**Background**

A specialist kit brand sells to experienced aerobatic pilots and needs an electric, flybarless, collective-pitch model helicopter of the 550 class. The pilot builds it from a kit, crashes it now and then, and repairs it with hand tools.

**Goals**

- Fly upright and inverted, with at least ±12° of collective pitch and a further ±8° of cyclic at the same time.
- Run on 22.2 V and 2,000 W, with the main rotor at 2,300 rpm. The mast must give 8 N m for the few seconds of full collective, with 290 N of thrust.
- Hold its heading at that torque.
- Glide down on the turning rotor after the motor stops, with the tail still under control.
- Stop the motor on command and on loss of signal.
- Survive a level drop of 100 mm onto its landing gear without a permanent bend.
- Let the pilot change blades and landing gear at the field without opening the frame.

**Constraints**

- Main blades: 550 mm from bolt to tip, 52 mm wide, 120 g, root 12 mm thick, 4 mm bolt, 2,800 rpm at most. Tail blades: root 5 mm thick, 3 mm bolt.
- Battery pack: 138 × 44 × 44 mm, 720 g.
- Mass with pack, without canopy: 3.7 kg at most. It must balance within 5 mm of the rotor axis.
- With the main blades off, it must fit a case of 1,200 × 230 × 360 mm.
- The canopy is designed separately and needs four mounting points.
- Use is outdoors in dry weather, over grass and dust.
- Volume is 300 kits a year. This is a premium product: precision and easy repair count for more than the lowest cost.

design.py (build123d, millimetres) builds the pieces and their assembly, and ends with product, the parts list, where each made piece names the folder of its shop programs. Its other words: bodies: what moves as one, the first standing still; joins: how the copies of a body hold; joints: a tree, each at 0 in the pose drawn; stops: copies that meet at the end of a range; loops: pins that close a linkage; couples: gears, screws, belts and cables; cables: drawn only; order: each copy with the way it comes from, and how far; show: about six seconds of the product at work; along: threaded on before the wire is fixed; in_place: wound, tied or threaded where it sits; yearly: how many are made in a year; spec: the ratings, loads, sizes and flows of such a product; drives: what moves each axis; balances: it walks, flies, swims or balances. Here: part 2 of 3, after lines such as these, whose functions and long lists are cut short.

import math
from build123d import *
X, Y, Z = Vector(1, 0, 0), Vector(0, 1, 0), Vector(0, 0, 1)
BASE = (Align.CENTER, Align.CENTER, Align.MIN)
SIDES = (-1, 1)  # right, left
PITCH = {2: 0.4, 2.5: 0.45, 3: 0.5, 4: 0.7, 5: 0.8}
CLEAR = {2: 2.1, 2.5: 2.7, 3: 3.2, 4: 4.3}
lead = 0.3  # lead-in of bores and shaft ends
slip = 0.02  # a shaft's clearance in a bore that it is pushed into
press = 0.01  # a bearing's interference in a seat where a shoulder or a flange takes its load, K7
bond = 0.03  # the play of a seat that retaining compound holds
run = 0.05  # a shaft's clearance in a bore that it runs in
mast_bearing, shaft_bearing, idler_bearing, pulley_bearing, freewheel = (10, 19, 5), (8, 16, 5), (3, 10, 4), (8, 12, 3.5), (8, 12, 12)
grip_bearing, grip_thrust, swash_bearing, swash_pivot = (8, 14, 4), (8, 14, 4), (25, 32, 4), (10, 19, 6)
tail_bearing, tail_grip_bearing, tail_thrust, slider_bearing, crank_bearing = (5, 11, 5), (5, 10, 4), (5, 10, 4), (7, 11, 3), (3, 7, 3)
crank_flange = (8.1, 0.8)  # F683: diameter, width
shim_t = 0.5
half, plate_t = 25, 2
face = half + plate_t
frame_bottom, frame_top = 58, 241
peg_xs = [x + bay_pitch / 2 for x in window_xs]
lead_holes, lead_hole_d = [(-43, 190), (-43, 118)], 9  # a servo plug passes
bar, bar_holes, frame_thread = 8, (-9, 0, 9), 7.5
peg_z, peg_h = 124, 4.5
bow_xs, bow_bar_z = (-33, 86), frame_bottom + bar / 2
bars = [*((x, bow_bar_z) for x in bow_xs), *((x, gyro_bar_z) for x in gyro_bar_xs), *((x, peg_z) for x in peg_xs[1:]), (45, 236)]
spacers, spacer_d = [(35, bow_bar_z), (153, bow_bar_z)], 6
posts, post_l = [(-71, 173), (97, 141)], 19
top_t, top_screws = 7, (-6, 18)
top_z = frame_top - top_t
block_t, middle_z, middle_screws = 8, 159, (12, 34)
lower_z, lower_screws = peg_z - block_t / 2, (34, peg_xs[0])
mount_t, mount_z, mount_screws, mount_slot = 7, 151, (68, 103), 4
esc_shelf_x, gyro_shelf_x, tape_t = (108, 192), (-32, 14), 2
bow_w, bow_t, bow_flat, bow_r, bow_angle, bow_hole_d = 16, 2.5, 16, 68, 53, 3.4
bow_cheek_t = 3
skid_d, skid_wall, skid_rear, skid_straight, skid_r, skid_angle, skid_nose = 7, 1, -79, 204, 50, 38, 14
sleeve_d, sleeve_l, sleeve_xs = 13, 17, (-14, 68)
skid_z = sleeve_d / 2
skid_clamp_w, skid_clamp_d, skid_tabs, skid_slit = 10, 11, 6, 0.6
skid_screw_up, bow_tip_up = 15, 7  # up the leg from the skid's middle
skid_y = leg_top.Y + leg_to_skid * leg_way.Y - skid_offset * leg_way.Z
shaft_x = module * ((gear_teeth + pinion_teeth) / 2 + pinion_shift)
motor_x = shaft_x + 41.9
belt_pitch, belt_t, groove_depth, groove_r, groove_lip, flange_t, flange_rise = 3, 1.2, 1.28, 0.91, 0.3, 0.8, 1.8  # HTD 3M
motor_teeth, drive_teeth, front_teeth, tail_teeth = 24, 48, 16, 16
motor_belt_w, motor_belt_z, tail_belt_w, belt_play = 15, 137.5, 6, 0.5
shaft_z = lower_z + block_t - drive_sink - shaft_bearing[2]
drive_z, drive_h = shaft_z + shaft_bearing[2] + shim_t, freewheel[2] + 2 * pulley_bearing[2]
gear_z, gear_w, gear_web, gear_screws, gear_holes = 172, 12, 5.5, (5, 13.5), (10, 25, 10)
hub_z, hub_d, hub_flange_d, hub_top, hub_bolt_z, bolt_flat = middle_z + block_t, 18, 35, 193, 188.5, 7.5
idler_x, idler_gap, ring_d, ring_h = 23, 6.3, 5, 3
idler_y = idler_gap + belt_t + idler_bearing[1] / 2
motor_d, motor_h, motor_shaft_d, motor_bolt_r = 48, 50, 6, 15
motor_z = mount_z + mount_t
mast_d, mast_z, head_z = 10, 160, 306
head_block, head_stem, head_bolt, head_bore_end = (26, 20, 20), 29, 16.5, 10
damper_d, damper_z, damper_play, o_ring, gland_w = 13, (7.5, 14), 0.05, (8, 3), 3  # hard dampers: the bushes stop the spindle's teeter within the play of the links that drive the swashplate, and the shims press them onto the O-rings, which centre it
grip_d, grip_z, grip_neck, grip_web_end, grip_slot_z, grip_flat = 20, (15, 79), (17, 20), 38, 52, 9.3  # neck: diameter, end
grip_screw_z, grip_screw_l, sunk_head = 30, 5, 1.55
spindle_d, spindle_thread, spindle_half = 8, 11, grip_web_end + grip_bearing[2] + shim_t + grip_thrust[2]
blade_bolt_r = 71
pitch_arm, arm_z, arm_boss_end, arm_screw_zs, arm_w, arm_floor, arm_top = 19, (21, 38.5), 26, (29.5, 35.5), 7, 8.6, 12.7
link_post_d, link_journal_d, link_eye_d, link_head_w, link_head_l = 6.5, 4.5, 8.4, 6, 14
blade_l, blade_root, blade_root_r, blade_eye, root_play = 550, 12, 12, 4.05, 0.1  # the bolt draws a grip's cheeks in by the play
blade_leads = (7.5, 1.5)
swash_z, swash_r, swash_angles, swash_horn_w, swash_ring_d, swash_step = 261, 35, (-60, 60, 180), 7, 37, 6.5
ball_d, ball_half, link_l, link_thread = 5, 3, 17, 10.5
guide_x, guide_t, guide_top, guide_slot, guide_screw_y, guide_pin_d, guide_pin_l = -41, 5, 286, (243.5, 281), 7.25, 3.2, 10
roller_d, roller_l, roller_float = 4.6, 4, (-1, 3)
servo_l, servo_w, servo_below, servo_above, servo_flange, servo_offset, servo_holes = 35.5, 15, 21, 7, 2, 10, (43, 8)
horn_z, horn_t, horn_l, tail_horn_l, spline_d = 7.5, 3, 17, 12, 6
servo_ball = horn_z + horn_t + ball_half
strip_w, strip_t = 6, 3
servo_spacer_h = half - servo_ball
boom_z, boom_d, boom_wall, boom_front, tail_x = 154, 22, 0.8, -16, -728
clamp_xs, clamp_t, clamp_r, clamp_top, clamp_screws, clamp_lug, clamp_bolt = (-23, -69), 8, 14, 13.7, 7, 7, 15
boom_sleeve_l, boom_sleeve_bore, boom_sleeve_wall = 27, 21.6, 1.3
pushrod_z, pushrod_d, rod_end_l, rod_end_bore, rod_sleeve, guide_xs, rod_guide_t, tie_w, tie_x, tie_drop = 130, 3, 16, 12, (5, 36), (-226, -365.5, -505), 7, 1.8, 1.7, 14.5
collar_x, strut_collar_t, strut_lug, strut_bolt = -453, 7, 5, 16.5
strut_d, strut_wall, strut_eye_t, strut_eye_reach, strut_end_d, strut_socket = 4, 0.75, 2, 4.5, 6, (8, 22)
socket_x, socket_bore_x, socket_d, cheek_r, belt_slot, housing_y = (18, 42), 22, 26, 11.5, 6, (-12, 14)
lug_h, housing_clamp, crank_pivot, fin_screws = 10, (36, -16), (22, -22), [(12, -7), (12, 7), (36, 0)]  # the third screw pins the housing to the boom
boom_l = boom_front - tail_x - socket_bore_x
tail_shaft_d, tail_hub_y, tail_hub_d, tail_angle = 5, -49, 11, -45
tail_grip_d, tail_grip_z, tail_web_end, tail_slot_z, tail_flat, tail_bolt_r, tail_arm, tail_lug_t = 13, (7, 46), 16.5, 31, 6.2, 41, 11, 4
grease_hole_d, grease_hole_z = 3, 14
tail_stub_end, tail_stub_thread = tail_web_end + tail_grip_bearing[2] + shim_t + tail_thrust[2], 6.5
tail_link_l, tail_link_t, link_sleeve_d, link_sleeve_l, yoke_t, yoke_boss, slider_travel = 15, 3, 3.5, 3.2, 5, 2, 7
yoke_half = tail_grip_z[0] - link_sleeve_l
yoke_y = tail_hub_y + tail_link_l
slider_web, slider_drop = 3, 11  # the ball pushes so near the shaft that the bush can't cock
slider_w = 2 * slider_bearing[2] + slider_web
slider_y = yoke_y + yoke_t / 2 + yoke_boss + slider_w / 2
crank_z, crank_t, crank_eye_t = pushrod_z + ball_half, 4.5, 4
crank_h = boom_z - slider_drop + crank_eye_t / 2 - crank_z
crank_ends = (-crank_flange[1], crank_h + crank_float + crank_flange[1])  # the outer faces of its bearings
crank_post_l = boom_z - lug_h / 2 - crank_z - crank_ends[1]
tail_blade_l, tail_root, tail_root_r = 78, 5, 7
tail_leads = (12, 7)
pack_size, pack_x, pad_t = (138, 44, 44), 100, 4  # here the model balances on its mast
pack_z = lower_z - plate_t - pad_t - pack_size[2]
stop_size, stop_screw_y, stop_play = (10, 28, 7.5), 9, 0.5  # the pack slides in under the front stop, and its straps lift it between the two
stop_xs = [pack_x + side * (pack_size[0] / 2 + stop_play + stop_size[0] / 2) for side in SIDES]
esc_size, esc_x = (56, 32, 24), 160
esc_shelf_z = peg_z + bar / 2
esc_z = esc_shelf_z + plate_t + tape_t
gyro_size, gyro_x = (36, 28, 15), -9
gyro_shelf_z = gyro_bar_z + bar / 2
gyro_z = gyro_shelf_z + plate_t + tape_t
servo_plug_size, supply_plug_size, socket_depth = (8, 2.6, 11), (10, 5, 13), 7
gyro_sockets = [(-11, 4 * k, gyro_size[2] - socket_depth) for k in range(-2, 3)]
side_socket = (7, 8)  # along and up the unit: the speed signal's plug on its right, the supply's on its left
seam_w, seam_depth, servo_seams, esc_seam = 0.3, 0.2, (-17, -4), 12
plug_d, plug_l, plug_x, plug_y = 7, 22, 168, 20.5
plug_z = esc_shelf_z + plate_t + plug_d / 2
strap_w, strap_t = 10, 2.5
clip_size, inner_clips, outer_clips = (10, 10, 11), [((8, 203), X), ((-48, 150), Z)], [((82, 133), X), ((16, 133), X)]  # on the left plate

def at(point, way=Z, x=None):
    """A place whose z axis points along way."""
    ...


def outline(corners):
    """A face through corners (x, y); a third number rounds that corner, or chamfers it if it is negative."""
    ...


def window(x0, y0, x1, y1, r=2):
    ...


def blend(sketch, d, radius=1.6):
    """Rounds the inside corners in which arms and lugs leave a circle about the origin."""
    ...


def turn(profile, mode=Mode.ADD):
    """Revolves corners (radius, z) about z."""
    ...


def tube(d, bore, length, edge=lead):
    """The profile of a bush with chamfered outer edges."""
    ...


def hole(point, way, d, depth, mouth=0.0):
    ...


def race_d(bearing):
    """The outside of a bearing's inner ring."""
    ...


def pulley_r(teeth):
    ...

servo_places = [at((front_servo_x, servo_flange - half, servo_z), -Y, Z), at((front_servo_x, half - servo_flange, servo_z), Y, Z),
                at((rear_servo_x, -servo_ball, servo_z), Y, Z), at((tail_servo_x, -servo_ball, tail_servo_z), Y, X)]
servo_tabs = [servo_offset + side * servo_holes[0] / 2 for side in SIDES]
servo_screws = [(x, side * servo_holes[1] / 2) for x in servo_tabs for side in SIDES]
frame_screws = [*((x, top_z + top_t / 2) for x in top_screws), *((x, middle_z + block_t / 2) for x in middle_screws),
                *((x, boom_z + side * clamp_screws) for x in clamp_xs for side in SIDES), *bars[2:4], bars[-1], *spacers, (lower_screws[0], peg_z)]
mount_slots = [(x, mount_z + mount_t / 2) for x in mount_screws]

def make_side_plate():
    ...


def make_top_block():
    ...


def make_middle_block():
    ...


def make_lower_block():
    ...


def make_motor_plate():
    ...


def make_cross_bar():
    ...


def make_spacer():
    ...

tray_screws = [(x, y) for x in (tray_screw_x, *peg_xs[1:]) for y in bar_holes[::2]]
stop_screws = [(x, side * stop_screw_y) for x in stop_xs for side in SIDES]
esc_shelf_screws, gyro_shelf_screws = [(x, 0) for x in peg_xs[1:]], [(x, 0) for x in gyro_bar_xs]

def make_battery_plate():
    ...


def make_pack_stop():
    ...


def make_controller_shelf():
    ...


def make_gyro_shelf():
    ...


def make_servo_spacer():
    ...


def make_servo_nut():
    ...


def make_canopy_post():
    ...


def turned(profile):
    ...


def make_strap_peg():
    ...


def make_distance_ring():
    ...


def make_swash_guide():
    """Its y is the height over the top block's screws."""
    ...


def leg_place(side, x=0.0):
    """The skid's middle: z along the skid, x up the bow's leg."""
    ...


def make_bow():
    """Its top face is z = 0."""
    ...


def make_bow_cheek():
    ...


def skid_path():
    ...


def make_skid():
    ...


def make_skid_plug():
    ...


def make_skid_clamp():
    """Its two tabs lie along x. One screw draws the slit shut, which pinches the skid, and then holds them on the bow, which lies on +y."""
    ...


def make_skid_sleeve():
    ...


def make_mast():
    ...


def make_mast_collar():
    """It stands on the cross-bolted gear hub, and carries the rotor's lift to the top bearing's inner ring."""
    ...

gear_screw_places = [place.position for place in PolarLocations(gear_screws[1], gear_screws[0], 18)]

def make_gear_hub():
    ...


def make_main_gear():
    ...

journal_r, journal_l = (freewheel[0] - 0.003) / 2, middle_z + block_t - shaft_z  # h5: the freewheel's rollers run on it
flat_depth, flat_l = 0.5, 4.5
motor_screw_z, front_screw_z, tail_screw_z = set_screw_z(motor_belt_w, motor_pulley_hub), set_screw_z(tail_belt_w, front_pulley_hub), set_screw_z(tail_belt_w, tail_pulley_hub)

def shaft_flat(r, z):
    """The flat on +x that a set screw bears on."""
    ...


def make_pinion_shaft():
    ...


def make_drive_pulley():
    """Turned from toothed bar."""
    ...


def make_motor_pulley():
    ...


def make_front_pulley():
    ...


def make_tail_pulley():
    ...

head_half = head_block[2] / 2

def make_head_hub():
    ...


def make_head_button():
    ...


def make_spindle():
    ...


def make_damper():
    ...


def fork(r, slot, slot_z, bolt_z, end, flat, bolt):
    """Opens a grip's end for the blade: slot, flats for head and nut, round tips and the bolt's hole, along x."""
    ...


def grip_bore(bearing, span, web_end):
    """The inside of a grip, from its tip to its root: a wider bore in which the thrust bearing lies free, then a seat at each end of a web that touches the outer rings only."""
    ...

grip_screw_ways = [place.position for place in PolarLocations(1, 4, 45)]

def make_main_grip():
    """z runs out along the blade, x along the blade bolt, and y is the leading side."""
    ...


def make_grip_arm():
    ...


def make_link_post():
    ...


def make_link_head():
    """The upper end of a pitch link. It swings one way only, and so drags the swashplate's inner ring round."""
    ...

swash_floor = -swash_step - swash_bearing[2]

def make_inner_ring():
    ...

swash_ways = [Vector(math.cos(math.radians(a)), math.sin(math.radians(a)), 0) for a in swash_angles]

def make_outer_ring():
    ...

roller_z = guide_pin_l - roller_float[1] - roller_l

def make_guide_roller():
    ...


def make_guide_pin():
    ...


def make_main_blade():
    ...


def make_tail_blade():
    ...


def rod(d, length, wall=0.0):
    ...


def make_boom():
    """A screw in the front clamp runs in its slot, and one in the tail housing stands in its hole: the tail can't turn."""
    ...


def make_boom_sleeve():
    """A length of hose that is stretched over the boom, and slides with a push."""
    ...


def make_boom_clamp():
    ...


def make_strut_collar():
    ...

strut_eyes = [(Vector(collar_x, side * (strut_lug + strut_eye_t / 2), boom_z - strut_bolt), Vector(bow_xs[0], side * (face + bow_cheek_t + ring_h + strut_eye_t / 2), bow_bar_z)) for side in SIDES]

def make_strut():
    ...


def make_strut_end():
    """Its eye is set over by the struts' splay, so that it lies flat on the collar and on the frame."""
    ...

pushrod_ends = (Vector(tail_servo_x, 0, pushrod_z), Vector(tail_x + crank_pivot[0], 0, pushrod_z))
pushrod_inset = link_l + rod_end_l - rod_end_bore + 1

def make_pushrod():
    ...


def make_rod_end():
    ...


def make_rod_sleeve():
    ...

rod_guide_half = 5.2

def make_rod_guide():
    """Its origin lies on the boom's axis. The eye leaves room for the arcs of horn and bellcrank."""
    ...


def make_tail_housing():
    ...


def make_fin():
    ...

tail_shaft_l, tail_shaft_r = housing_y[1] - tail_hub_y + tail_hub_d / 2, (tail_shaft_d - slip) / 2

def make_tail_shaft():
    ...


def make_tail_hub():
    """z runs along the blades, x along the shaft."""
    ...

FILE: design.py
tail_lug_end = tail_grip_z[0] + tail_lug_t
tail_grip_profile = [(tail_arm + 3.5, tail_grip_z[0]), (tail_arm + 3.5, tail_lug_end), (tail_grip_d / 2, tail_lug_end), (tail_grip_d / 2, tail_grip_z[1]), *grip_bore(tail_grip_bearing, tail_grip_z, tail_web_end)]


def make_tail_grip():
    """z runs out along the blade, x along the blade bolt, and y is the leading side."""
    with BuildPart() as part:
        turn(tail_grip_profile)
        with BuildSketch() as sketch:
            Circle(tail_grip_d / 2 + 0.2)
            SlotCenterPoint((0, tail_arm / 2), (0, tail_arm), 6)
            blend(sketch, tail_grip_d + 0.4)
        extrude(amount=tail_grip_z[1], mode=Mode.INTERSECT)
        fork(tail_grip_d / 2, tail_root + root_play, tail_slot_z, tail_bolt_r, tail_grip_z[1], tail_flat, 3)
        hole((0, tail_arm, tail_grip_z[0]), Z, 2, tail_lug_t)
        hole((0, 0, grease_hole_z), -X, grease_hole_d, tail_grip_d)
    return part.part


bush_l, bush_flange = housing_y[0] - slider_travel - yoke_y + yoke_t / 2, housing_y[0] - slider_travel - slider_y - slider_w / 2
bush_r, slider_web_d = (slider_bearing[0] - bond) / 2, 9
slider_bush_profile = [(tail_shaft_d / 2 + 0.01, 0, -0.2), (4.15, 0), (4.15, bush_flange), (bush_r, bush_flange), (bush_r, bush_l, -lead), (tail_shaft_d / 2 + 0.01, bush_l, -0.2)]


def make_slider_bush():  # it runs oiled on the ground shaft
    return turned(slider_bush_profile)


def make_slider_ring():
    boss, ring_d = slider_drop - ball_half, slider_bearing[1] + 3.2
    with BuildPart() as part:
        with BuildSketch() as sketch:
            Circle(ring_d / 2)
            Rectangle(6, boss, align=(Align.CENTER, Align.MAX))
            blend(sketch, ring_d)
        extrude(amount=slider_w / 2, both=True)
        for side in SIDES:
            hole((0, 0, side * slider_w / 2), -side * Z, slider_bearing[1] + bond, slider_bearing[2], lead)
        Cylinder(slider_web_d / 2, slider_w, mode=Mode.SUBTRACT)
        hole((0, -boss, 0), Y, 2, boss)
    return part.part


def make_yoke():
    boss_d = 10.6
    with BuildPart() as part:
        with BuildSketch() as sketch:
            Circle(boss_d / 2)
            RectangleRounded(2 * yoke_half, 2 * tail_arm + 6, 0.8)
            blend(sketch, boss_d)
        extrude(amount=yoke_t / 2, both=True)
        with Locations((0, 0, -yoke_t / 2 - yoke_boss)):
            Cylinder(4.15, yoke_boss, align=BASE)
        hole((0, 0, -yoke_t / 2 - yoke_boss), Z, slider_bearing[0], yoke_t + yoke_boss, 0.2)
        for side in SIDES:
            hole((yoke_half, side * tail_arm, 0), -X, 2, 2 * yoke_half)
    return part.part


def make_tail_link():
    with BuildPart() as part:
        with BuildSketch():
            SlotCenterToCenter(tail_link_l, 6.2)
            with GridLocations(tail_link_l, 1, 2, 1):
                Circle(link_sleeve_d / 2, mode=Mode.SUBTRACT)
        extrude(amount=tail_link_t / 2, both=True)
    return part.part


link_sleeve_profile = tube(link_sleeve_d - run, CLEAR[2], link_sleeve_l, 0.1)


def make_link_sleeve():
    return turned(link_sleeve_profile)


crank_arms = ((0, -crank_pivot[1]), (-crank_pivot[0], slider_y - crank_pivot[1]))  # to the pushrod, to the slider


def make_bellcrank():
    """The arm for the pushrod leaves the foot of its boss, the arm for the slider its head."""
    boss_d, eye_d = crank_bearing[1] + 3.6, ball_d + 3
    with BuildPart() as part:
        for (x, y), width, z, thick in zip(crank_arms, (6, 5), (0, crank_h - crank_eye_t), (crank_t, crank_eye_t)):
            with BuildSketch(Plane.XY.offset(z)) as arm:
                SlotCenterPoint((x / 2, y / 2), (x, y), width)
                Circle(boss_d / 2)
                blend(arm, boss_d)
            extrude(amount=thick)
        with Locations((*crank_arms[1], crank_h - crank_eye_t)):
            Cylinder(eye_d / 2, crank_eye_t, align=BASE)
        with Locations((0, 0, crank_t)):
            Cylinder(boss_d / 2, crank_h - crank_t - crank_eye_t, align=BASE)
        hole((0, 0, crank_h), -Z, crank_bearing[1] - press, crank_h, lead)
        hole((*crank_arms[0], 0), Z, 2, crank_t)
        hole((*crank_arms[1], crank_h), -Z, ball_d + run, crank_eye_t, lead)
    return part.part


crank_spacer_profile = tube(4.3, 3.1, crank_ends[1] - crank_ends[0] - 2 * crank_bearing[2], 0.1)


def make_crank_spacer():
    return turned(crank_spacer_profile)


crank_post_profile = [(1.55, 0), (2.15, 0), (2.15, 0.6), (3.2, 1.6), (3.2, crank_post_l, -lead), (1.55, crank_post_l)]


def make_crank_post():
    return turned(crank_post_profile)


# ---------------------------------------------------------------- bought parts

def ring(bore, d, width):
    return rod(d, width, (d - bore) / 2)


def bearing_rings(bearing):
    """Outer and inner ring."""
    return ring(race_d(bearing) + 0.2, bearing[1], bearing[2]), ring(bearing[0], race_d(bearing), bearing[2])


def flanged_rings(bearing, flange):
    """Outer and inner ring; the flange stands on z = 0."""
    outer, inner = bearing_rings(bearing)
    with BuildPart() as part:
        add(outer)
        add(ring(bearing[1], *flange))
    return part.part, inner


def thrust_races(bearing):
    """The housing washer, with the larger bore, and the shaft washer with the balls."""
    bore, d, width = bearing
    return ring(bore + 0.3, d, 1.2), turned([(bore / 2, 1.2), (d / 2 - 0.1, 1.2), (d / 2 - 0.1, width), (bore / 2, width)])


def socket(z, across, depth):
    with BuildSketch(Plane.XY.offset(z)) as key:
        RegularPolygon(across / 2, 6, major_radius=False)
    extrude(key.sketch, -depth, mode=Mode.SUBTRACT)


def cap_screw(m, length, low_head=None):
    (d, key), high = {2: (3.8, 1.5), 2.5: (4.5, 2), 3: (5.5, 2.5), 4: (7, 3), 5: (8.5, 4)}[m], low_head or m
    with BuildPart() as part:
        turn([(0, -length), (m / 2, -length, -0.12 * m), (m / 2, 0), (d / 2, 0), (d / 2, high, -0.1 * m), (0, high)])
        socket(high, key, 0.55 * high)
    return part.part


def button_screw(m, length):
    d, high, key = {2.5: (4.7, 1.4, 1.5), 3: (5.7, 1.65, 2), 4: (7.6, 2.2, 2.5)}[m]
    with BuildPart() as part:
        turn([(0, -length), (m / 2, -length, -0.12 * m), (m / 2, 0), (d / 2, 0), (d / 2, 0.15 * high), (0.4 * d, 0.6 * high), (0.21 * d, high), (0, high)])
        socket(high, key, 0.6 * high)
    return part.part


def sunk_screw(m, length):
    with BuildPart() as part:
        turn([(0, -length), (m / 2, -length, -0.1 * m), (m / 2, -sunk_head), (m / 2 + sunk_head, 0), (0, 0)])
        socket(0, 1.5, 1.1)
    return part.part


def set_screw(m, length):
    with BuildPart() as part:
        turn([(0, -length), (m / 2, -length, -0.12 * m), (m / 2, 0), (0, 0)])
        socket(0, m / 2, 0.39 * m)
    return part.part


def lock_nut(m):
    across, body, high = {3: (5.5, 2.4, 4), 4: (7, 3.2, 5)}[m]
    with BuildPart() as part:
        with BuildSketch():
            RegularPolygon(across / 2, 6, major_radius=False)
        extrude(amount=body)
        turn([(0, body), (0.47 * across, body), (0.4 * across, high), (0, high)])
        hole((0, 0, 0), Z, m, high)
    return part.part


def threaded_rod(m, length):
    return turned([(0, -length), (m / 2, -length, -0.12 * m), (m / 2, 0), (0, 0)])


def make_o_ring():
    with BuildPart() as part:
        Torus(sum(o_ring) / 2, o_ring[1] / 2)
    return part.part


def make_link_ball():
    with BuildPart() as part:
        Sphere(ball_d / 2)
        Cylinder(1.5, 2 * ball_half)
        Cylinder(1, 2 * ball_half, mode=Mode.SUBTRACT)
    return part.part


def make_ball_link():
    """Its shank lies along x."""
    with BuildPart() as part:
        Cylinder(4, 2.4)
        revolve(outline([(3, 0), (link_l, 0), (link_l, 2.3, -lead), (8.5, 2.3), (3, 1.1)]), Axis.X)
        Sphere(ball_d / 2 + slip, mode=Mode.SUBTRACT)
        hole((link_l, 0, 0), -X, 2.5, link_thread)
    return part.part


def make_pivot_ball():
    with BuildPart() as part:
        Sphere(8)
        Box(20, 20, 9, mode=Mode.INTERSECT)
        Cylinder(mast_d / 2 + 0.01, 9, mode=Mode.SUBTRACT)
    return part.part


def make_pivot_race():
    with BuildPart() as part:
        Cylinder(swash_pivot[1] / 2, swash_pivot[2])
        Sphere(8 + slip, mode=Mode.SUBTRACT)
    return part.part


def seam(plane, section):
    """The line in which two shells of a case meet."""
    with BuildSketch(plane) as line:
        add(section)
        offset(amount=seam_depth)
        offset(amount=-2 * seam_depth, mode=Mode.SUBTRACT)
    extrude(line.sketch, seam_w, mode=Mode.SUBTRACT)


def make_servo_case():
    """The output is on z; the flange's underside is z = 0."""
    near, far = servo_offset - servo_l / 2, servo_offset + servo_l / 2
    section = outline([(near, -servo_w / 2, 1.6), (far, -servo_w / 2, 7), (far, servo_w / 2, 7), (near, servo_w / 2, 1.6)])
    with BuildPart() as part:
        extrude(Plane.XY.offset(-servo_below) * section, servo_below + servo_above)
        chamfer(part.edges().group_by(Axis.Z)[0] + part.edges().group_by(Axis.Z)[-1], 0.6)
        for z in servo_seams:
            seam(Plane.XY.offset(z), section)
        extrude(window(servo_tabs[0] - 3, -servo_w / 2, servo_tabs[1] + 3, servo_w / 2, 1), servo_flange)
        for x, y in servo_screws:
            hole((x, y, 0), Z, CLEAR[2.5], servo_flange)
        hole((0, 0, 0), Z, spline_d + run, servo_above)
    return part.part


spline_top = horn_z + 2.5


def make_servo_output():
    with BuildPart() as part:
        Cylinder(spline_d / 2, spline_top, align=BASE)
        hole((0, 0, spline_top), -Z, 2.5, 6)
    return part.part


def servo_horn(length):
    with BuildPart() as part:
        with BuildSketch(Plane.XY.offset(horn_z)):
            SlotCenterPoint((length / 2, 0), (length, 0), 6)
        extrude(amount=horn_t)
        with Locations((0, 0, horn_z)):
            Cylinder(4.5, horn_t + 1, align=BASE)
        hole((0, 0, horn_z), Z, spline_d, spline_top - horn_z)
        hole((0, 0, horn_z), Z, CLEAR[2.5], horn_t + 1)
        hole((length, 0, horn_z), Z, 2, horn_t)
    return part.part


motor_foot, motor_cap_h, motor_shaft_below = 7, 7, 29


def make_motor_stator():
    with BuildPart() as part:
        turn([(motor_shaft_d / 2 + 0.02, 0), (20, 0), (23, motor_foot - 2), (23, motor_foot), (20, motor_foot), (20, motor_h - motor_cap_h - 1), (motor_shaft_d / 2 + 0.02, motor_h - motor_cap_h - 1)])
        for place in PolarLocations(motor_bolt_r, 4):
            hole(place.position, Z, 4, 7)
    return part.part


def make_motor_rotor():
    top = motor_h - motor_cap_h
    with BuildPart() as part:
        turn([(0, -motor_shaft_below), (motor_shaft_d / 2, -motor_shaft_below, -0.5), (motor_shaft_d / 2, top - 0.8), (20.4, top - 0.8), (20.4, motor_foot + 0.8), (motor_d / 2, motor_foot + 0.8), (motor_d / 2, top), (0, top)])
        shaft_flat(motor_shaft_d / 2, motor_belt_z + motor_screw_z - motor_z)
    return part.part


def make_motor_cap():
    with BuildPart() as part:
        turn([(0, 0), (motor_d / 2, 0), (motor_d / 2, motor_cap_h - 1, -1.5), (6, motor_cap_h - 1), (6, motor_cap_h + 1, -0.5), (0, motor_cap_h + 1)])
        with BuildSketch(Plane.XY.offset(1)):
            with PolarLocations(14.5, 6):
                SlotOverall(11, 7, rotation=35)
        extrude(amount=motor_cap_h, mode=Mode.SUBTRACT)
    return part.part


def belt_loop(circles, grow):
    """The face inside a belt that runs round two circles (x, radius)."""
    (x0, r0), (x1, r1) = ((x, r + grow) for x, r in circles)
    lean = (r0 - r1) / (x1 - x0)
    rise = math.sqrt(1 - lean ** 2)
    with BuildSketch() as sketch:
        with BuildLine():
            for side in SIDES:
                Line((x0 + r0 * lean, side * r0 * rise), (x1 + r1 * lean, side * r1 * rise))
            ThreePointArc((x0 + r0 * lean, r0 * rise), (x0 - r0, 0), (x0 + r0 * lean, -r0 * rise))
            ThreePointArc((x1 + r1 * lean, r1 * rise), (x1 + r1, 0), (x1 + r1 * lean, -r1 * rise))
        make_face()
    return sketch.sketch


def make_motor_belt():
    circles = ((shaft_x, pulley_r(drive_teeth)), (motor_x, pulley_r(motor_teeth)))
    with BuildPart() as part:
        extrude(belt_loop(circles, belt_t), motor_belt_w / 2, both=True)
        extrude(belt_loop(circles, 0), motor_belt_w / 2, both=True, mode=Mode.SUBTRACT)
    return part.part


def make_tail_belt():
    """Flat round the front pulley and between the idlers, then a quarter twist: the left run becomes the upper one."""
    front_r, rear_r, twist = pulley_r(front_teeth), pulley_r(tail_teeth), (boom_front, tail_x + socket_x[1])
    with BuildPart() as part:
        for grow, mode in ((belt_t, Mode.ADD), (0, Mode.SUBTRACT)):
            run_in = [(twist[0], idler_gap + grow), (idler_x + 1, idler_gap + grow), (shaft_x, front_r + grow)]
            with BuildSketch():
                with BuildLine():
                    Polyline(*reversed(run_in), *[(x, -y) for x, y in run_in])
                    ThreePointArc((shaft_x, -front_r - grow), (shaft_x + front_r + grow, 0), (shaft_x, front_r + grow))
                make_face()
            extrude(amount=tail_belt_w / 2, both=True, mode=mode)
        for side in SIDES:
            places = [at((twist[0] + (twist[1] - twist[0]) * t, side * (idler_gap + belt_t / 2) * (1 - t), side * (rear_r + belt_t / 2) * t), X, Y) * Rot(0, 0, 90 * t) for t in (0, 0.25, 0.5, 0.75, 1)]
            loft([place * Face.make_rect(belt_t, tail_belt_w) for place in places])
        for grow, mode in ((belt_t, Mode.ADD), (0, Mode.SUBTRACT)):
            with BuildSketch(Plane.XZ):
                with Locations((tail_x, 0)):
                    Circle(rear_r + grow)
                    Rectangle(socket_x[1], 2 * (rear_r + grow), align=(Align.MIN, Align.CENTER))
            extrude(amount=tail_belt_w / 2, both=True, mode=mode)
    return part.part


def make_cable_tie():
    r = boom_d / 2
    reach = math.atan2(-tie_drop, rod_guide_half) + math.acos(r / math.hypot(rod_guide_half, tie_drop))
    touch = (r * math.cos(reach), r * math.sin(reach))
    with BuildPart() as part:
        with BuildSketch() as band:
            with BuildLine():
                Polyline(touch, (rod_guide_half, -tie_drop), (-rod_guide_half, -tie_drop), (-touch[0], touch[1]))
                ThreePointArc(touch, (0, r), (-touch[0], touch[1]))
            inside = make_face()
            offset(amount=1)
            add(inside, mode=Mode.SUBTRACT)
        extrude(band.sketch, tie_w / 2, both=True)
    return part.part


def make_battery_strap():
    """Its x lies across the frame, its y is the height over the pack's underside."""
    top = peg_z - pack_z
    with BuildPart() as part:
        extrude(outline([(-face - strap_t, top + 5), (-face - strap_t, -strap_t, 2), (face + strap_t, -strap_t, 2), (face + strap_t, top + 5), (face, top + 5), (face, 0.3), (-face, 0.3), (-face, top + 5)]), strap_w / 2, both=True)
        hole((2 * face, top, 0), -X, 5, 4 * face)
    return part.part


def case(size, r):
    with BuildPart() as part:
        Box(*size, align=BASE)
        fillet(part.edges(), r)
    return part.part


def make_controller():
    with BuildPart() as part:
        add(case(esc_size, 1.5))
        seam(Plane.YZ.offset(esc_size[0] / 2 - esc_seam), window(-esc_size[1] / 2, 0, esc_size[1] / 2, esc_size[2], 1.5))
        with Locations((-esc_seam / 2, 0, esc_size[2])):
            with GridLocations(1, 3.4, 1, 8):
                Box(esc_size[0] - esc_seam - 6, 1.8, 6, mode=Mode.SUBTRACT)
    return part.part


side_sockets = [at((side_socket[0], side * (gyro_size[1] / 2 - socket_depth), side_socket[1]), side * Y, X) for side in SIDES]


def make_gyro():
    with BuildPart() as part:
        add(case(gyro_size, 1.5))
        for places, (length, width, height) in (([*map(Pos, gyro_sockets), side_sockets[0]], servo_plug_size), ([side_sockets[1]], supply_plug_size)):
            with Locations(*places):
                Box(length, width - 0.04, height, align=BASE, mode=Mode.SUBTRACT)
    return part.part


def foam_tape(length, width, thick=tape_t):
    with BuildPart() as part:
        Box(length, width, thick, align=BASE)
    return part.part


def make_cable_clip():
    """It stands on z = 0, and the leads run through it along x."""
    with BuildPart() as part:
        Box(*clip_size, align=BASE)
        extrude(Plane.YZ * window(1 - clip_size[1] / 2, 1, clip_size[1] / 2 - 1, clip_size[2] - 1, 1.5), clip_size[0], both=True, mode=Mode.SUBTRACT)
    return part.part


grommet_profile = [(3, -1, 0.4), (6, -1, 0.6), (6, 0), (lead_hole_d / 2, 0), (lead_hole_d / 2, plate_t), (6, plate_t), (6, plate_t + 1, 0.6), (3, plate_t + 1, 0.4)]
plug_profile = [(0, 0), (plug_d / 2, 0, -1), (plug_d / 2, plug_l, -1), (0, plug_l)]


# ---------------------------------------------------------------- places

def on_plate(point, side, out=0.0):
    """On a side plate's outer face, looking outward."""
    return at((point[0], side * (face + out), point[1]), side * Y)


def along_boom(x):
    return at((x, 0, boom_z), X, Y)


def link_end(ball, other):
    """A ball link on the ball at that place, its shank pointing to the other ball."""
    way, axis = (other - ball.position).normalized(), Plane(ball).z_dir
    return at(ball.position, axis - way * axis.dot(way), way)


def rod_between(a, b, length):
    return at((a + b) / 2 + (b - a).normalized() * length / 2, b - a)


def fold_limit(root_r, slot_half, floor):
    """How far a blade folds before its root's edge meets the floor of the grip's slot."""
    return round(180 - math.degrees(math.atan2(slot_half, floor) + math.asin(root_r / math.hypot(slot_half, floor))))


flip = Rot(180, 0, 0)
horn_places = [at(place.position, Plane(place).z_dir, way) for place, way in zip(servo_places, (-X, -X, -X, Z))]
horn_balls = [place * Pos(length, 0, servo_ball) for place, length in zip(horn_places, (horn_l, horn_l, horn_l, tail_horn_l))]
swash = Pos(0, 0, swash_z)
swash_balls = [swash * at(way * swash_r, way) for way in swash_ways]
roller = swash_balls[2] * Pos(0, 0, ball_half + roller_z + roller_l / 2)
grips = [Rot(0, 0, angle) * at((0, 0, head_z), X, Z) for angle in (0, 180)]
pitch_pivots = [grip * Pos(0, pitch_arm, 0) for grip in grips]
pitch_balls = [swash * at(side * Y * pitch_arm, side * Y) for side in SIDES]
blade_bolts = [Rot(0, 0, angle) * Pos(blade_bolt_r, 0, head_z) for angle in (0, 180)]
crank = Pos(tail_x + crank_pivot[0], crank_pivot[1], crank_z)
crank_ball, slider_ball = at(pushrod_ends[1], -Z), at((tail_x, slider_y, boom_z - slider_drop), -Z)
ball_pairs = [*zip(horn_balls[:3], swash_balls), (horn_balls[3], crank_ball)]
link_balls = [*(ball for pair in ball_pairs for ball in pair), *pitch_balls]
link_ends = [*(link_end(a, b.position) for pair in ball_pairs for a, b in (pair, pair[::-1])), *(link_end(ball, pivot.position) for ball, pivot in zip(pitch_balls, pitch_pivots))]
skid_ends = [Pos(skid_rear, side * skid_y, skid_z) * end for side in SIDES for end in (at((0, 0, 0), -X), at(skid_path() @ 1, skid_path() % 1))]
skid_clamps = [leg_place(side, x) for x in bow_xs for side in SIDES]
strut_ends = [at(a, b - a, Y * sign - (b - a) * (sign * (b - a).Y / (b - a).length ** 2)) for pair in strut_eyes for a, b in (pair, pair[::-1]) for sign in [math.copysign(1, (b - a).Y)]]
shaft_top = middle_z + block_t
front_pulley, motor_pulley = Pos(shaft_x, 0, boom_z), Pos(motor_x, 0, motor_belt_z) * flip
clutch, pulley_bearings = Pos(shaft_x, 0, drive_z + (drive_h - freewheel[2]) / 2), [Pos(shaft_x, 0, drive_z + z) for z in (0, drive_h - pulley_bearing[2])]
idlers = [Pos(idler_x, side * idler_y, middle_z - ring_h - idler_bearing[2]) for side in SIDES]
mast_bearings, shaft_bearings = [Pos(0, 0, z) for z in (shaft_top - mast_bearing[2], top_z)], [Pos(shaft_x, 0, z) for z in (shaft_top - shaft_bearing[2], shaft_z)]
grip_bearings = [grip * Pos(0, 0, z) for grip in grips for z in (grip_z[0], grip_web_end)]
cross_bolts = [at((0, 0, z), -X) for z in (hub_bolt_z, head_z - head_bolt)]


def on_tail_shaft(y, angle=tail_angle):
    """z looks out to the right along the tail shaft."""
    return at((tail_x, y, boom_z), -Y, X) * Rot(0, 0, angle)


tail_grips = [on_tail_shaft(tail_hub_y, tail_angle + angle) * at((0, 0, 0), X, -Z) for angle in (0, 180)]
tail_bolts = [on_tail_shaft(tail_hub_y, tail_angle + angle) * Pos(tail_bolt_r, 0, 0) for angle in (0, 180)]
tail_grip_bearings = [grip * Pos(0, 0, z) for grip in tail_grips for z in (tail_grip_z[0], tail_web_end)]
tail_pins = [grip * Pos(x, tail_arm, yoke_half) for grip in tail_grips for x in (0, tail_link_l)]  # on the grip, on the yoke
tail_bearings = [on_tail_shaft(y) for y in (-belt_slot, housing_y[1])]
slider_bearings = [on_tail_shaft(slider_y + y) for y in (slider_w / 2, -slider_web / 2)]
crank_bearings = [crank * Pos(0, 0, crank_ends[0]), crank * Pos(0, 0, crank_ends[1]) * flip]
tail_pulley = on_tail_shaft(0, tail_angle + 90)
gyro = Pos(gyro_x, 0, gyro_z)

if __name__ == "__main__":
    side_plate, cross_bar, spacer, boom_clamp, canopy_post, strap_peg = make_side_plate(), make_cross_bar(), make_spacer(), make_boom_clamp(), make_canopy_post(), make_strap_peg()
    servo_case, servo_output, servo_nut, servo_spacer, horn = make_servo_case(), make_servo_output(), make_servo_nut(), make_servo_spacer(), servo_horn(horn_l)
    bow, skid, skid_clamp, skid_sleeve, skid_plug, distance_ring = make_bow(), make_skid(), make_skid_clamp(), make_skid_sleeve(), make_skid_plug(), make_distance_ring()
    main_grip, grip_arm, link_post, link_head, damper, main_blade = make_main_grip(), make_grip_arm(), make_link_post(), make_link_head(), make_damper(), make_main_blade()

    strut, strut_end, rod_end, rod_sleeve_piece, rod_guide, cable_tie = make_strut(), make_strut_end(), make_rod_end(), make_rod_sleeve(), make_rod_guide(), make_cable_tie()
    tail_grip, tail_blade, tail_link, link_sleeve, bow_cheek, pack_stop = make_tail_grip(), make_tail_blade(), make_tail_link(), make_link_sleeve(), make_bow_cheek(), make_pack_stop()
    link_ball, ball_link, damper_ring, strap, plug = make_link_ball(), make_ball_link(), make_o_ring(), make_battery_strap(), turned(plug_profile)
    cap = {size: cap_screw(*size) for size in ((2, 8), (2, 10), (2, 20), (2.5, 10), (3, 6), (3, 8), (3, 10), (3, 12), (3, 16), (3, 20), (3, 25), (3, 30), (5, 10))}
    blade_bolt, tail_blade_bolt = cap_screw(4, 25, 2.8), cap_screw(3, 18, 2)
    button = {size: button_screw(*size) for size in ((2.5, 6), (2.5, 8), (2.5, 20), (3, 4), (3, 8), (3, 10), (3, 12), (3, 14), (4, 10))}
    nut, grub = {m: lock_nut(m) for m in (3, 4)}, {size: set_screw(*size) for size in ((3, 4), (4, 5))}
    rings = {size: bearing_rings(size) for size in (mast_bearing, shaft_bearing, pulley_bearing, idler_bearing, grip_bearing, swash_bearing, tail_bearing, tail_grip_bearing, slider_bearing)}
    rings[crank_bearing] = flanged_rings(crank_bearing, crank_flange)
    races = {size: thrust_races(size) for size in (grip_thrust, tail_thrust)}
    wide_shim, thin_shim, small_shim, end_washer, washer = ring(8, 9.9, 1), ring(11, 14, shim_t), ring(3, 4.3, shim_t), ring(5.3, 10, 1), ring(3.2, 7, shim_t)
    tail_shim, servo_rod, pitch_rod, servo_plug = ring(8, 10, shim_t), threaded_rod(2.5, 40), threaded_rod(2.5, 30), case(servo_plug_size, 0.3)
    grommet, cable_clip, grip_screw = turned(grommet_profile), make_cable_clip(), sunk_screw(2.5, grip_screw_l)
    pack_tape, esc_tape, gyro_tape = foam_tape(120, 8, pad_t), foam_tape(50, 10), foam_tape(34, 9)

    assembly = Compound(children=[
        *[at((0, y, 0), -Y, X) * side_plate for y in (-half, face)],  # Side plate
        Pos(0, 0, top_z) * make_top_block(),  # Top block-1
        Pos(0, 0, middle_z) * make_middle_block(),  # Middle block-1
        Pos(shaft_x, 0, lower_z) * make_lower_block(),  # Lower block-1
        Pos(motor_x, 0, mount_z) * make_motor_plate(),  # Motor plate-1
        *[Pos(x, 0, z) * cross_bar for x, z in bars],  # Cross bar
        *[at((x, -half, z), Y) * spacer for x, z in spacers],  # Spacer
        *[along_boom(x) * boom_clamp for x in clamp_xs],  # Boom clamp
        *[on_plate(point, side) * button[3, 8] for side in SIDES for point in frame_screws],  # Frame screw
        *[on_plate(point, side) * washer for side in SIDES for point in mount_slots],  # Mount washer
        *[on_plate(point, side, shim_t) * cap[3, 8] for side in SIDES for point in mount_slots],  # Mount screw
        *[on_plate((x, peg_z), side) * strap_peg for side in SIDES for x in peg_xs],  # Strap peg
        *[on_plate((x, peg_z), side, peg_h) * button[3, 12] for side in SIDES for x in peg_xs],  # Peg screw
        *[on_plate(point, side) * canopy_post for side in SIDES for point in posts],  # Canopy post
        *[on_plate(point, side, -plate_t) * flip * button[3, 8] for side in SIDES for point in posts],  # Post screw
        Pos(0, 0, lower_z - plate_t) * make_battery_plate(),  # Battery plate-1
        *[Pos(x, 0, lower_z - plate_t - stop_size[2]) * pack_stop for x in stop_xs],  # Pack stop
        *[Pos(x, y, lower_z) * button[3, 8] for x, y in stop_screws],  # Stop screw
        Pos(0, 0, esc_shelf_z) * make_controller_shelf(),  # Controller shelf-1
        Pos(0, 0, gyro_shelf_z) * make_gyro_shelf(),  # Gyro shelf-1
        *[at((x, y, lower_z - plate_t), -Z) * button[3, 8] for x, y in tray_screws],  # Shelf screw
        *[Pos(x, y, z + plate_t) * button[3, 8] for points, z in ((esc_shelf_screws, esc_shelf_z), (gyro_shelf_screws, gyro_shelf_z)) for x, y in points],  # Shelf screw
        at((guide_x - guide_t, 0, top_z + top_t / 2), X, Y) * make_swash_guide(),  # Swash guide-1
        *[at((guide_x - guide_t, side * guide_screw_y, top_z + top_t / 2), -X) * cap[2.5, 10] for side in SIDES],  # Guide screw

        *[Pos(x, 0, frame_bottom) * bow for x in bow_xs],  # Bow
        *[at((x, y, frame_bottom - bow_t), -Z) * button[3, 10] for x in bow_xs for y in bar_holes[::2]],  # Bow screw
        *[at((x, side * face, bow_bar_z), side * Y, X) * bow_cheek for side in SIDES for x in bow_xs],  # Bow cheek
        *[on_plate(bars[1], side, bow_cheek_t) * button[3, 10] for side in SIDES],  # Cheek screw
        *[Pos(skid_rear, side * skid_y, skid_z) * skid for side in SIDES],  # Skid
        *[place * skid_plug for place in skid_ends],  # Skid plug
        *[at((x, side * skid_y, skid_z), X) * skid_sleeve for side in SIDES for x in sleeve_xs],  # Skid sleeve
        *[place * skid_clamp for place in skid_clamps],  # Skid clamp
        *[place * at((skid_screw_up, -skid_tabs / 2, 0), -Y) * button[3, 14] for place in skid_clamps],  # Skid screw
        *[place * at((skid_screw_up, skid_tabs / 2 + bow_t, 0), Y) * nut[3] for place in skid_clamps],  # Skid nut

        Pos(motor_x, 0, motor_z) * make_motor_stator(),  # Motor stator-1
        Pos(motor_x, 0, motor_z) * make_motor_rotor(),  # Motor rotor-1
        Pos(motor_x, 0, motor_z + motor_h - motor_cap_h) * make_motor_cap(),  # Motor cap-1
        *[Pos(motor_x, 0, mount_z + 2.5) * place * flip * button[4, 10] for place in PolarLocations(motor_bolt_r, 4)],  # Motor screw
        motor_pulley * make_motor_pulley(),  # Motor pulley-1
        motor_pulley * at((motor_shaft_d / 2 - flat_depth + 5, 0, -motor_screw_z), X) * grub[4, 5],  # Motor set screw-1
        Pos(0, 0, motor_belt_z) * make_motor_belt(),  # Motor belt-1
        Pos(shaft_x, 0, shaft_z) * make_pinion_shaft(),  # Pinion shaft-1
        *[place * rings[shaft_bearing][0] for place in shaft_bearings],  # Shaft bearing outer
        *[place * rings[shaft_bearing][1] for place in shaft_bearings],  # Shaft bearing inner
        Pos(shaft_x, 0, drive_z) * make_drive_pulley(),  # Drive pulley-1
        clutch * ring(freewheel[1] - 1.2, freewheel[1], freewheel[2]),  # Freewheel cup-1
        clutch * Pos(0, 0, 0.5) * ring(freewheel[0], freewheel[1] - 1.2, freewheel[2] - 1),  # Freewheel rollers-1
        *[place * rings[pulley_bearing][0] for place in pulley_bearings],  # Pulley bearing outer
        *[place * rings[pulley_bearing][1] for place in pulley_bearings],  # Pulley bearing inner
        Pos(shaft_x, 0, drive_z - shim_t) * ring(8, 9.2, shim_t),  # Pulley shim-1
        front_pulley * make_front_pulley(),  # Front pulley-1
        Pos(0, 0, mast_z) * make_mast(),  # Mast-1
        *[place * rings[mast_bearing][0] for place in mast_bearings],  # Mast bearing outer
        *[place * rings[mast_bearing][1] for place in mast_bearings],  # Mast bearing inner
        Pos(0, 0, hub_z) * make_gear_hub(),  # Gear hub-1
        Pos(0, 0, gear_z) * make_main_gear(),  # Main gear-1
        *[Pos(point) * Pos(0, 0, gear_z + gear_web) * button[3, 10] for point in gear_screw_places],  # Gear screw
        Pos(0, 0, hub_top) * make_mast_collar(),  # Mast collar-1
        front_pulley * at((journal_r - flat_depth + 4, 0, -front_screw_z), X) * grub[3, 4],  # Set screw-1
        tail_pulley * at((tail_shaft_r - flat_depth + 4, 0, -tail_screw_z), X) * grub[3, 4],  # Set screw-2
        tail_grips[0] * at((0, tail_shaft_r - flat_depth + 4, 0), Y) * grub[3, 4],  # Set screw-3
        *[place * Pos(0, 0, bolt_flat) * cap[3, 20] for place in cross_bolts],  # Cross bolt
        *[place * flip * Pos(0, 0, bolt_flat) * nut[3] for place in cross_bolts],  # Lock nut
        *[place * Pos(0, 0, idler_bearing[2]) * distance_ring for place in idlers],  # Distance ring
        *[place * rings[idler_bearing][0] for place in idlers],  # Idler outer
        *[place * rings[idler_bearing][1] for place in idlers],  # Idler inner
        *[place * flip * small_shim for place in (*idlers, crank_bearings[0])],  # Small shim
        *[place * flip * Pos(0, 0, shim_t) * button[3, 12] for place in idlers],  # Idler screw

        *[place * servo_case for place in servo_places[:3]],  # Servo case
        *[place * servo_output for place in servo_places[:3]],  # Servo output
        servo_places[3] * servo_case,  # Tail servo case-1
        servo_places[3] * servo_output,  # Tail servo output-1
        *[place * horn for place in horn_places[:3]],  # Servo horn
        horn_places[3] * servo_horn(tail_horn_l),  # Tail horn-1
        *[place * Pos(0, 0, horn_z + horn_t + 1) * button[2.5, 6] for place in horn_places],  # Horn screw
        *[place * Pos(x, 0, z) * servo_nut for place, z in zip(servo_places, (-strip_t, -strip_t, servo_flange, servo_flange)) for x in servo_tabs],  # Servo nut
        *[place * Pos(x, 0, -servo_spacer_h) * servo_spacer for place in servo_places[2:] for x in servo_tabs],  # Servo spacer
        *[place * Pos(x, y, servo_flange + plate_t) * button[2.5, 8] for place in servo_places[:2] for x, y in servo_screws],  # Servo screw
        *[place * Pos(x, y, -servo_spacer_h - plate_t) * flip * button[2.5, 20] for place in servo_places[2:] for x, y in servo_screws],  # Long servo screw
        *[place * link_ball for place in link_balls],  # Link ball
        *[place * ball_link for place in link_ends],  # Ball link
        *[place * Pos(0, 0, ball_half) * cap[2, 10] for place in (*link_balls[:5], *link_balls[6:], slider_ball)],  # Ball screw
        *[rod_between(a.position, b.position, 40) * servo_rod for a, b in ball_pairs[:3]],  # Servo rod
        swash * make_outer_ring(),  # Outer ring-1
        swash * make_inner_ring(),  # Inner ring-1
        swash * Pos(0, 0, swash_floor) * rings[swash_bearing][0],  # Swash bearing outer-1
        swash * Pos(0, 0, swash_floor) * rings[swash_bearing][1],  # Swash bearing inner-1
        swash * make_pivot_race(),  # Pivot race-1
        swash * make_pivot_ball(),  # Pivot ball-1
        swash_balls[2] * Pos(0, 0, ball_half) * make_guide_pin(),  # Guide pin-1
        roller * Pos(0, 0, -roller_l / 2) * make_guide_roller(),  # Guide roller-1
        swash_balls[2] * Pos(0, 0, ball_half + guide_pin_l) * cap[2, 20],  # Pin screw-1

        Pos(0, 0, head_z) * make_head_hub(),  # Head hub-1
        Pos(0, 0, head_z + head_half) * make_head_button(),  # Head button-1
        grips[0] * make_spindle(),  # Spindle-1
        *[grip * Pos(0, 0, damper_z[0] - gland_w / 2) * damper_ring for grip in grips],  # Damper ring
        *[grip * Pos(0, 0, damper_z[0]) * damper for grip in grips],  # Damper
        *[grip * Pos(0, 0, damper_z[1]) * wide_shim for grip in grips],  # Wide shim
        *[grip * main_grip for grip in grips],  # Main grip
        *[place * rings[grip_bearing][0] for place in grip_bearings],  # Grip bearing outer
        *[place * rings[grip_bearing][1] for place in grip_bearings],  # Grip bearing inner
        *[grip * Pos(0, 0, spindle_half - grip_thrust[2]) * races[grip_thrust][0] for grip in grips],  # Thrust housing washer
        *[grip * Pos(0, 0, spindle_half - grip_thrust[2]) * races[grip_thrust][1] for grip in grips],  # Thrust shaft washer
        *[grip * Pos(0, 0, grip_web_end + grip_bearing[2]) * thin_shim for grip in grips],  # Thin shim
        *[grip * Pos(0, 0, spindle_half) * end_washer for grip in grips],  # Spindle washer
        *[grip * Pos(0, 0, spindle_half + 1) * cap[5, 10] for grip in grips],  # Spindle screw
        *[grip * grip_arm for grip in grips],  # Grip arm
        *[grip * at((0, arm_top, z), Y) * cap[3, 8] for grip in grips for z in arm_screw_zs],  # Arm screw
        *[grip * at(way * grip_d / 2 + Z * grip_screw_z, way) * grip_screw for grip in grips for way in grip_screw_ways],  # Grip screw
        *[place * link_post for place in pitch_pivots],  # Link post
        *[place * Pos(0, 0, -link_head_w / 2) * flip * cap[3, 30] for place in pitch_pivots],  # Post bolt
        *[place * Rot(0, 0, 180) * link_head for place in pitch_pivots],  # Link head
        *[Pos(ball.position) * Pos(0, 0, link_l - 8 + 30) * pitch_rod for ball in pitch_balls],  # Pitch rod
        *[place * Rot(0, 0, -angle) * main_blade for place, angle in zip(blade_bolts, blade_leads)],  # Main blade
        *[place * Pos(0, 0, grip_flat) * blade_bolt for place in blade_bolts],  # Blade bolt
        *[place * flip * Pos(0, 0, grip_flat) * nut[4] for place in blade_bolts],  # Blade nut

        along_boom(boom_front - boom_l) * make_boom(),  # Boom-1
        along_boom(clamp_xs[1] - clamp_t / 2 - boom_sleeve_l) * make_boom_sleeve(),  # Boom sleeve-1
        *[at((x, -clamp_lug, boom_z - clamp_bolt), -Y) * cap[3, 12] for x in clamp_xs],  # Clamp screw
        Pos(clamp_xs[0], 0, boom_z + clamp_top) * button[3, 4],  # Boom screw-1
        Pos(0, 0, boom_z) * make_tail_belt(),  # Tail belt-1
        along_boom(collar_x) * make_strut_collar(),  # Strut collar-1
        *[place * strut_end for place in strut_ends],  # Strut end
        *[place * Pos(0, 0, strut_socket[0] + 1) * strut for place in strut_ends[::2]],  # Strut
        at(strut_eyes[0][0] - Y * strut_eye_t / 2, -Y) * cap[3, 20],  # Cross bolt-3
        at(strut_eyes[1][0] + Y * strut_eye_t / 2, Y) * nut[3],  # Lock nut-3
        *[on_plate(bars[0], side, bow_cheek_t) * distance_ring for side in SIDES],  # Distance ring
        *[on_plate(bars[0], side, bow_cheek_t + ring_h + strut_eye_t) * cap[3, 16] for side in SIDES],  # Strut screw
        at(pushrod_ends[1] + X * pushrod_inset, X) * make_pushrod(),  # Pushrod-1
        *[at(point + way * link_l, way) * rod_end for point, way in zip(pushrod_ends, (-X, X))],  # Rod end
        *[at((x - rod_sleeve[1] / 2, 0, pushrod_z), X) * rod_sleeve_piece for x in guide_xs],  # Rod sleeve
        *[along_boom(x) * rod_guide for x in guide_xs],  # Rod guide
        *[along_boom(x + side * tie_x) * cable_tie for x in guide_xs for side in SIDES],  # Cable tie

        Pos(tail_x, 0, boom_z) * make_tail_housing(),  # Tail housing-1
        Pos(tail_x, 0, boom_z) * Pos(*housing_clamp, lug_h / 2) * cap[3, 10],  # Housing screw-1
        on_tail_shaft(housing_y[1] + plate_t, 0) * make_fin(),  # Fin-1
        *[at((tail_x + x, housing_y[1] + plate_t, boom_z + z), Y) * button[3, 8] for x, z in fin_screws],  # Fin screw
        *[place * rings[tail_bearing][0] for place in tail_bearings],  # Tail bearing outer
        *[place * rings[tail_bearing][1] for place in tail_bearings],  # Tail bearing inner
        on_tail_shaft(housing_y[1], tail_angle + 90) * make_tail_shaft(),  # Tail shaft-1
        tail_pulley * make_tail_pulley(),  # Tail pulley-1
        tail_grips[0] * make_tail_hub(),  # Tail hub-1
        *[grip * tail_grip for grip in tail_grips],  # Tail grip
        *[place * rings[tail_grip_bearing][0] for place in tail_grip_bearings],  # Tail grip bearing outer
        *[place * rings[tail_grip_bearing][1] for place in tail_grip_bearings],  # Tail grip bearing inner
        *[grip * Pos(0, 0, tail_stub_end - tail_thrust[2]) * races[tail_thrust][0] for grip in tail_grips],  # Tail thrust housing washer
        *[grip * Pos(0, 0, tail_stub_end - tail_thrust[2]) * races[tail_thrust][1] for grip in tail_grips],  # Tail thrust shaft washer
        *[grip * Pos(0, 0, tail_web_end + tail_grip_bearing[2]) * tail_shim for grip in tail_grips],  # Tail shim
        *[grip * Pos(0, 0, tail_stub_end) * washer for grip in tail_grips],  # Tail washer
        *[grip * Pos(0, 0, tail_stub_end + shim_t) * cap[3, 6] for grip in tail_grips],  # Tail grip screw
        *[place * Rot(0, 0, angle) * flip * tail_blade for place, angle in zip(tail_bolts, tail_leads)],  # Tail blade
        *[place * Pos(0, 0, tail_flat) * tail_blade_bolt for place in tail_bolts],  # Tail blade bolt
        *[place * flip * Pos(0, 0, tail_flat) * nut[3] for place in tail_bolts],  # Lock nut
        on_tail_shaft(housing_y[0] - slider_travel) * make_slider_bush(),  # Slider bush-1
        on_tail_shaft(yoke_y) * make_yoke(),  # Yoke-1
        *[place * rings[slider_bearing][0] for place in slider_bearings],  # Slider bearing outer
        *[place * rings[slider_bearing][1] for place in slider_bearings],  # Slider bearing inner
        on_tail_shaft(slider_y, 0) * make_slider_ring(),  # Slider ring-1
        slider_ball * link_ball,  # Slider ball-1
        *[place * Pos(tail_link_l / 2, 0, link_sleeve_l / 2) * tail_link for place in tail_pins[::2]],  # Tail link
        *[place * link_sleeve for place in tail_pins],  # Link sleeve
        *[pin * seat_of * cap[2, 8] for pin, seat_of in zip(tail_pins, (flip, Pos(0, 0, link_sleeve_l)) * 2)],  # Link screw
        crank * make_bellcrank(),  # Bellcrank-1
        *[place * rings[crank_bearing][0] for place in crank_bearings],  # Crank bearing outer
        *[place * rings[crank_bearing][1] for place in crank_bearings],  # Crank bearing inner
        crank_bearings[0] * Pos(0, 0, crank_bearing[2]) * make_crank_spacer(),  # Crank spacer-1
        crank * Pos(0, 0, crank_ends[1]) * make_crank_post(),  # Crank post-1
        crank_bearings[0] * flip * Pos(0, 0, shim_t) * cap[3, 25],  # Crank screw-1

        Pos(pack_x, 0, pack_z) * case(pack_size, 2),  # Battery-1
        *[Pos(pack_x, side * 17, pack_z + pack_size[2]) * pack_tape for side in SIDES],  # Battery pad
        *[at((x, 0, pack_z), X, Y) * strap for x in peg_xs],  # Battery strap
        Pos(esc_x, 0, esc_z) * make_controller(),  # Speed controller-1
        *[Pos(esc_x, side * 9, esc_z - tape_t) * esc_tape for side in SIDES],  # Controller tape
        at((plug_x, -plug_y, plug_z), X) * plug,  # Plus plug-1
        at((plug_x, plug_y, plug_z), X) * plug,  # Minus plug-1
        gyro * make_gyro(),  # Gyro unit-1
        *[gyro * place * servo_plug for place in (*map(Pos, gyro_sockets), side_sockets[0])],  # Servo plug
        gyro * side_sockets[1] * case(supply_plug_size, 0.3),  # Supply plug-1
        *[Pos(gyro_x, side * 8, gyro_z - tape_t) * gyro_tape for side in SIDES],  # Gyro tape
        *[on_plate(point, side, -plate_t) * grommet for point, side in ((lead_holes[0], -1), (lead_holes[1], -1), (lead_holes[1], 1))],  # Grommet
        *[at((x, half, z), -Y, way) * cable_clip for (x, z), way in inner_clips],  # Cable clip
        *[at((x, face, z), Y, way) * cable_clip for (x, z), way in outer_clips],  # Cable clip
    ])


def copies(name, *numbers):
    return [f"{name}-{n}" for n in numbers]


def every(name, count, first=1):
    return copies(name, *range(first, first + count))


def made(material, finish, *names, **more):
    return {name: {"folder": name.lower().replace(" ", "_"), "material": material, "finish": finish, **more} for name in names}


def bought(what, *names, **more):
    return {name: {"bought": what, **more} for name in names}


def thread(male, m, start, end):
    return {"male": male, "d": m, "pitch": PITCH[m], "from": list(start), "to": list(end)}


def hub_thread(hub, bore, z):
    return [thread(False, hub[2], (hub[0] / 2, 0, -z), (bore / 2, 0, -z))]


def joint(name, kind, on, moves, place, **more):
    """A joint about the z axis of a place."""
    return {"name": name, "type": kind, "on": on, "moves": moves, "at": list(place.position), "axis": list(Plane(place).z_dir), **more}


def put(names, way, travel):
    return {"put": [names] if isinstance(names, str) else names, "from": list(Plane(way).z_dir if isinstance(way, Location) else way), "travel": travel}


def group(name, *steps):
    return {"group": name, "steps": [{"put": [step]} if isinstance(step, str) else step for step in steps]}


def both_rings(name, *numbers):
    return [f"{name} {part}-{n}" for n in numbers for part in ("outer", "inner")]


def servo_parts(k):
    return [f"Servo {part}-{k + 1}" if k < 3 else f"Tail servo {part}-1" for part in ("case", "output")]


def servo_steps(k):
    """Servo k goes onto its side plate from the inside, and takes its horn."""
    inward, front = (Y, -Y, Y, Y)[k], k < 2
    return [*([] if front else [put(every("Servo spacer", 2, 2 * k - 3), inward, 15)]), put(servo_parts(k), inward, 40), put(every("Servo nut", 2, 2 * k + 1), inward, 30),
            put(every("Servo screw" if front else "Long servo screw", 4, 4 * (k % 2) + 1), -inward, 25),
            put(f"Servo horn-{k + 1}" if k < 3 else "Tail horn-1", servo_places[k], 10), put(f"Horn screw-{k + 1}", servo_places[k], 10)]


def link_end_of(n):
    return [f"Ball link-{n}", f"Link ball-{n}"]


def servo_link_group(k):
    way = (swash_balls[k].position - horn_balls[k].position).normalized()
    return group(f"servo link {k + 1}", f"Servo rod-{k + 1}", put(link_end_of(2 * k + 1), -way, 12), put(link_end_of(2 * k + 2), way, 12))


def grip_steps(k):
    """A main grip takes its bearings and its arm, slides onto the spindle, and is screwed fast through its fork."""
    out, n = Plane(grips[k]), k + 1
    return [put(f"Damper ring-{n}", out.z_dir, 40), put(f"Damper-{n}", out.z_dir, 40), put(f"Wide shim-{n}", out.z_dir, 30),
            group(f"grip {n}", f"Main grip-{n}", put(both_rings("Grip bearing", 2 * n - 1), -out.z_dir, 10), put(both_rings("Grip bearing", 2 * n), out.z_dir, 45), put(f"Thin shim-{n}", out.z_dir, 45),
                  put([f"Thrust housing washer-{n}", f"Thrust shaft washer-{n}"], out.z_dir, 45), put(f"Grip arm-{n}", out.y_dir, 10), put(every("Arm screw", 2, 2 * k + 1), out.y_dir, 12),
                  *(put(f"Grip screw-{4 * k + j}", grips[k] * at((0, 0, 0), way), 7) for j, way in enumerate(grip_screw_ways, 1))),
            put(f"@grip {n}", out.z_dir, 40), put(f"Spindle washer-{n}", out.z_dir, 45), put(f"Spindle screw-{n}", out.z_dir, 50)]


def pitch_link_steps(k):
    out, n = Plane(grips[k]), k + 1
    return [group(f"pitch link {n}", f"Link head-{n}", put(f"Pitch rod-{n}", -Z, 12), put(link_end_of(9 + k), -Z, 12), put(f"Link post-{n}", out.z_dir, 10)),
            put(f"@pitch link {n}", out.y_dir, 20), put(f"Post bolt-{n}", -out.z_dir, 35), put(f"Ball screw-{8 + k}", out.y_dir, 14)]


def tail_grip_steps(k):
    out, n = Plane(tail_grips[k]).z_dir, k + 1
    return [group(f"tail grip {n}", f"Tail grip-{n}", put(both_rings("Tail grip bearing", 2 * n - 1), -out, 8), put(both_rings("Tail grip bearing", 2 * n), out, 35), put(f"Tail shim-{n}", out, 35),
                  put([f"Tail thrust housing washer-{n}", f"Tail thrust shaft washer-{n}"], out, 35)),
            put(f"@tail grip {n}", out, 20), put(f"Tail washer-{n}", out, 30), put(f"Tail grip screw-{n}", out, 35)]


def tail_link_steps(k):
    out, n = Plane(tail_grips[k]), k + 1
    return [group(f"tail link {n}", f"Tail link-{n}", put(every("Link sleeve", 2, 2 * n - 1), out.z_dir, 5)), put(f"@tail link {n}", out.y_dir, 10),
            put(f"Link screw-{2 * n - 1}", -out.z_dir, 12), put(f"Link screw-{2 * n}", out.z_dir, 12)]


def skid_steps(k):
    """Sleeves and clamps slide onto a skid from behind; then the clamps are bolted to the bows' legs."""
    n, leg = k + 1, Plane(skid_clamps[k])
    return [group(f"skid {n}", f"Skid-{n}", put(f"Skid clamp-{n + 2}", -X, 180), put(f"Skid sleeve-{2 * n}", -X, 165), put(f"Skid sleeve-{2 * n - 1}", -X, 85), put(f"Skid clamp-{n}", -X, 60),
                  *[put(f"Skid plug-{j + 1}", skid_ends[j], 10) for j in (2 * k, 2 * k + 1)]),
            put(f"@skid {n}", -leg.y_dir, 15), put(copies("Skid screw", n, n + 2), -leg.y_dir, 20), put(copies("Skid nut", n, n + 2), leg.y_dir, 9)]


def side_screw_steps(k):
    """All that a side plate takes from outside, but for the lower block's screws."""
    out = SIDES[k] * Y
    return [put(every("Frame screw", len(frame_screws) - 1, k * len(frame_screws) + 1), out, 12), put(every("Mount washer", 2, 2 * k + 1), out, 5), put(every("Mount screw", 2, 2 * k + 1), out, 12),
            put(every("Strap peg", 2, 3 * k + 2), out, 8), put(every("Peg screw", 2, 3 * k + 2), out, 16), put(f"Bow cheek-{2 * k + 2}", out, 5), put(f"Cheek screw-{k + 1}", out, 14)]


def lower_screw_steps(k):
    out = SIDES[k] * Y
    return [put(f"Frame screw-{(k + 1) * len(frame_screws)}", out, 12), put(f"Strap peg-{3 * k + 1}", out, 8), put(f"Peg screw-{3 * k + 1}", out, 16)]


def sticks(rotor, seconds, collective=0, pitch=0, roll=0, yaw=0):
    right, left, rear = (round(collective - pitch * way.X + roll * way.Y) for way in swash_ways)
    return {"move": {"main rotor": rotor, "right servo": -right, "left servo": left, "rear servo": rear, "tail servo": yaw}, "seconds": seconds, "steady": rotor > 0}


def cable(d, colour, *points):
    """A lead on the frame, through places (x, y, z) with their directions."""
    return {"d": d, "finish": f"{colour} rubber", "through": [["frame", list(point), list(way)] for point, way in points]}
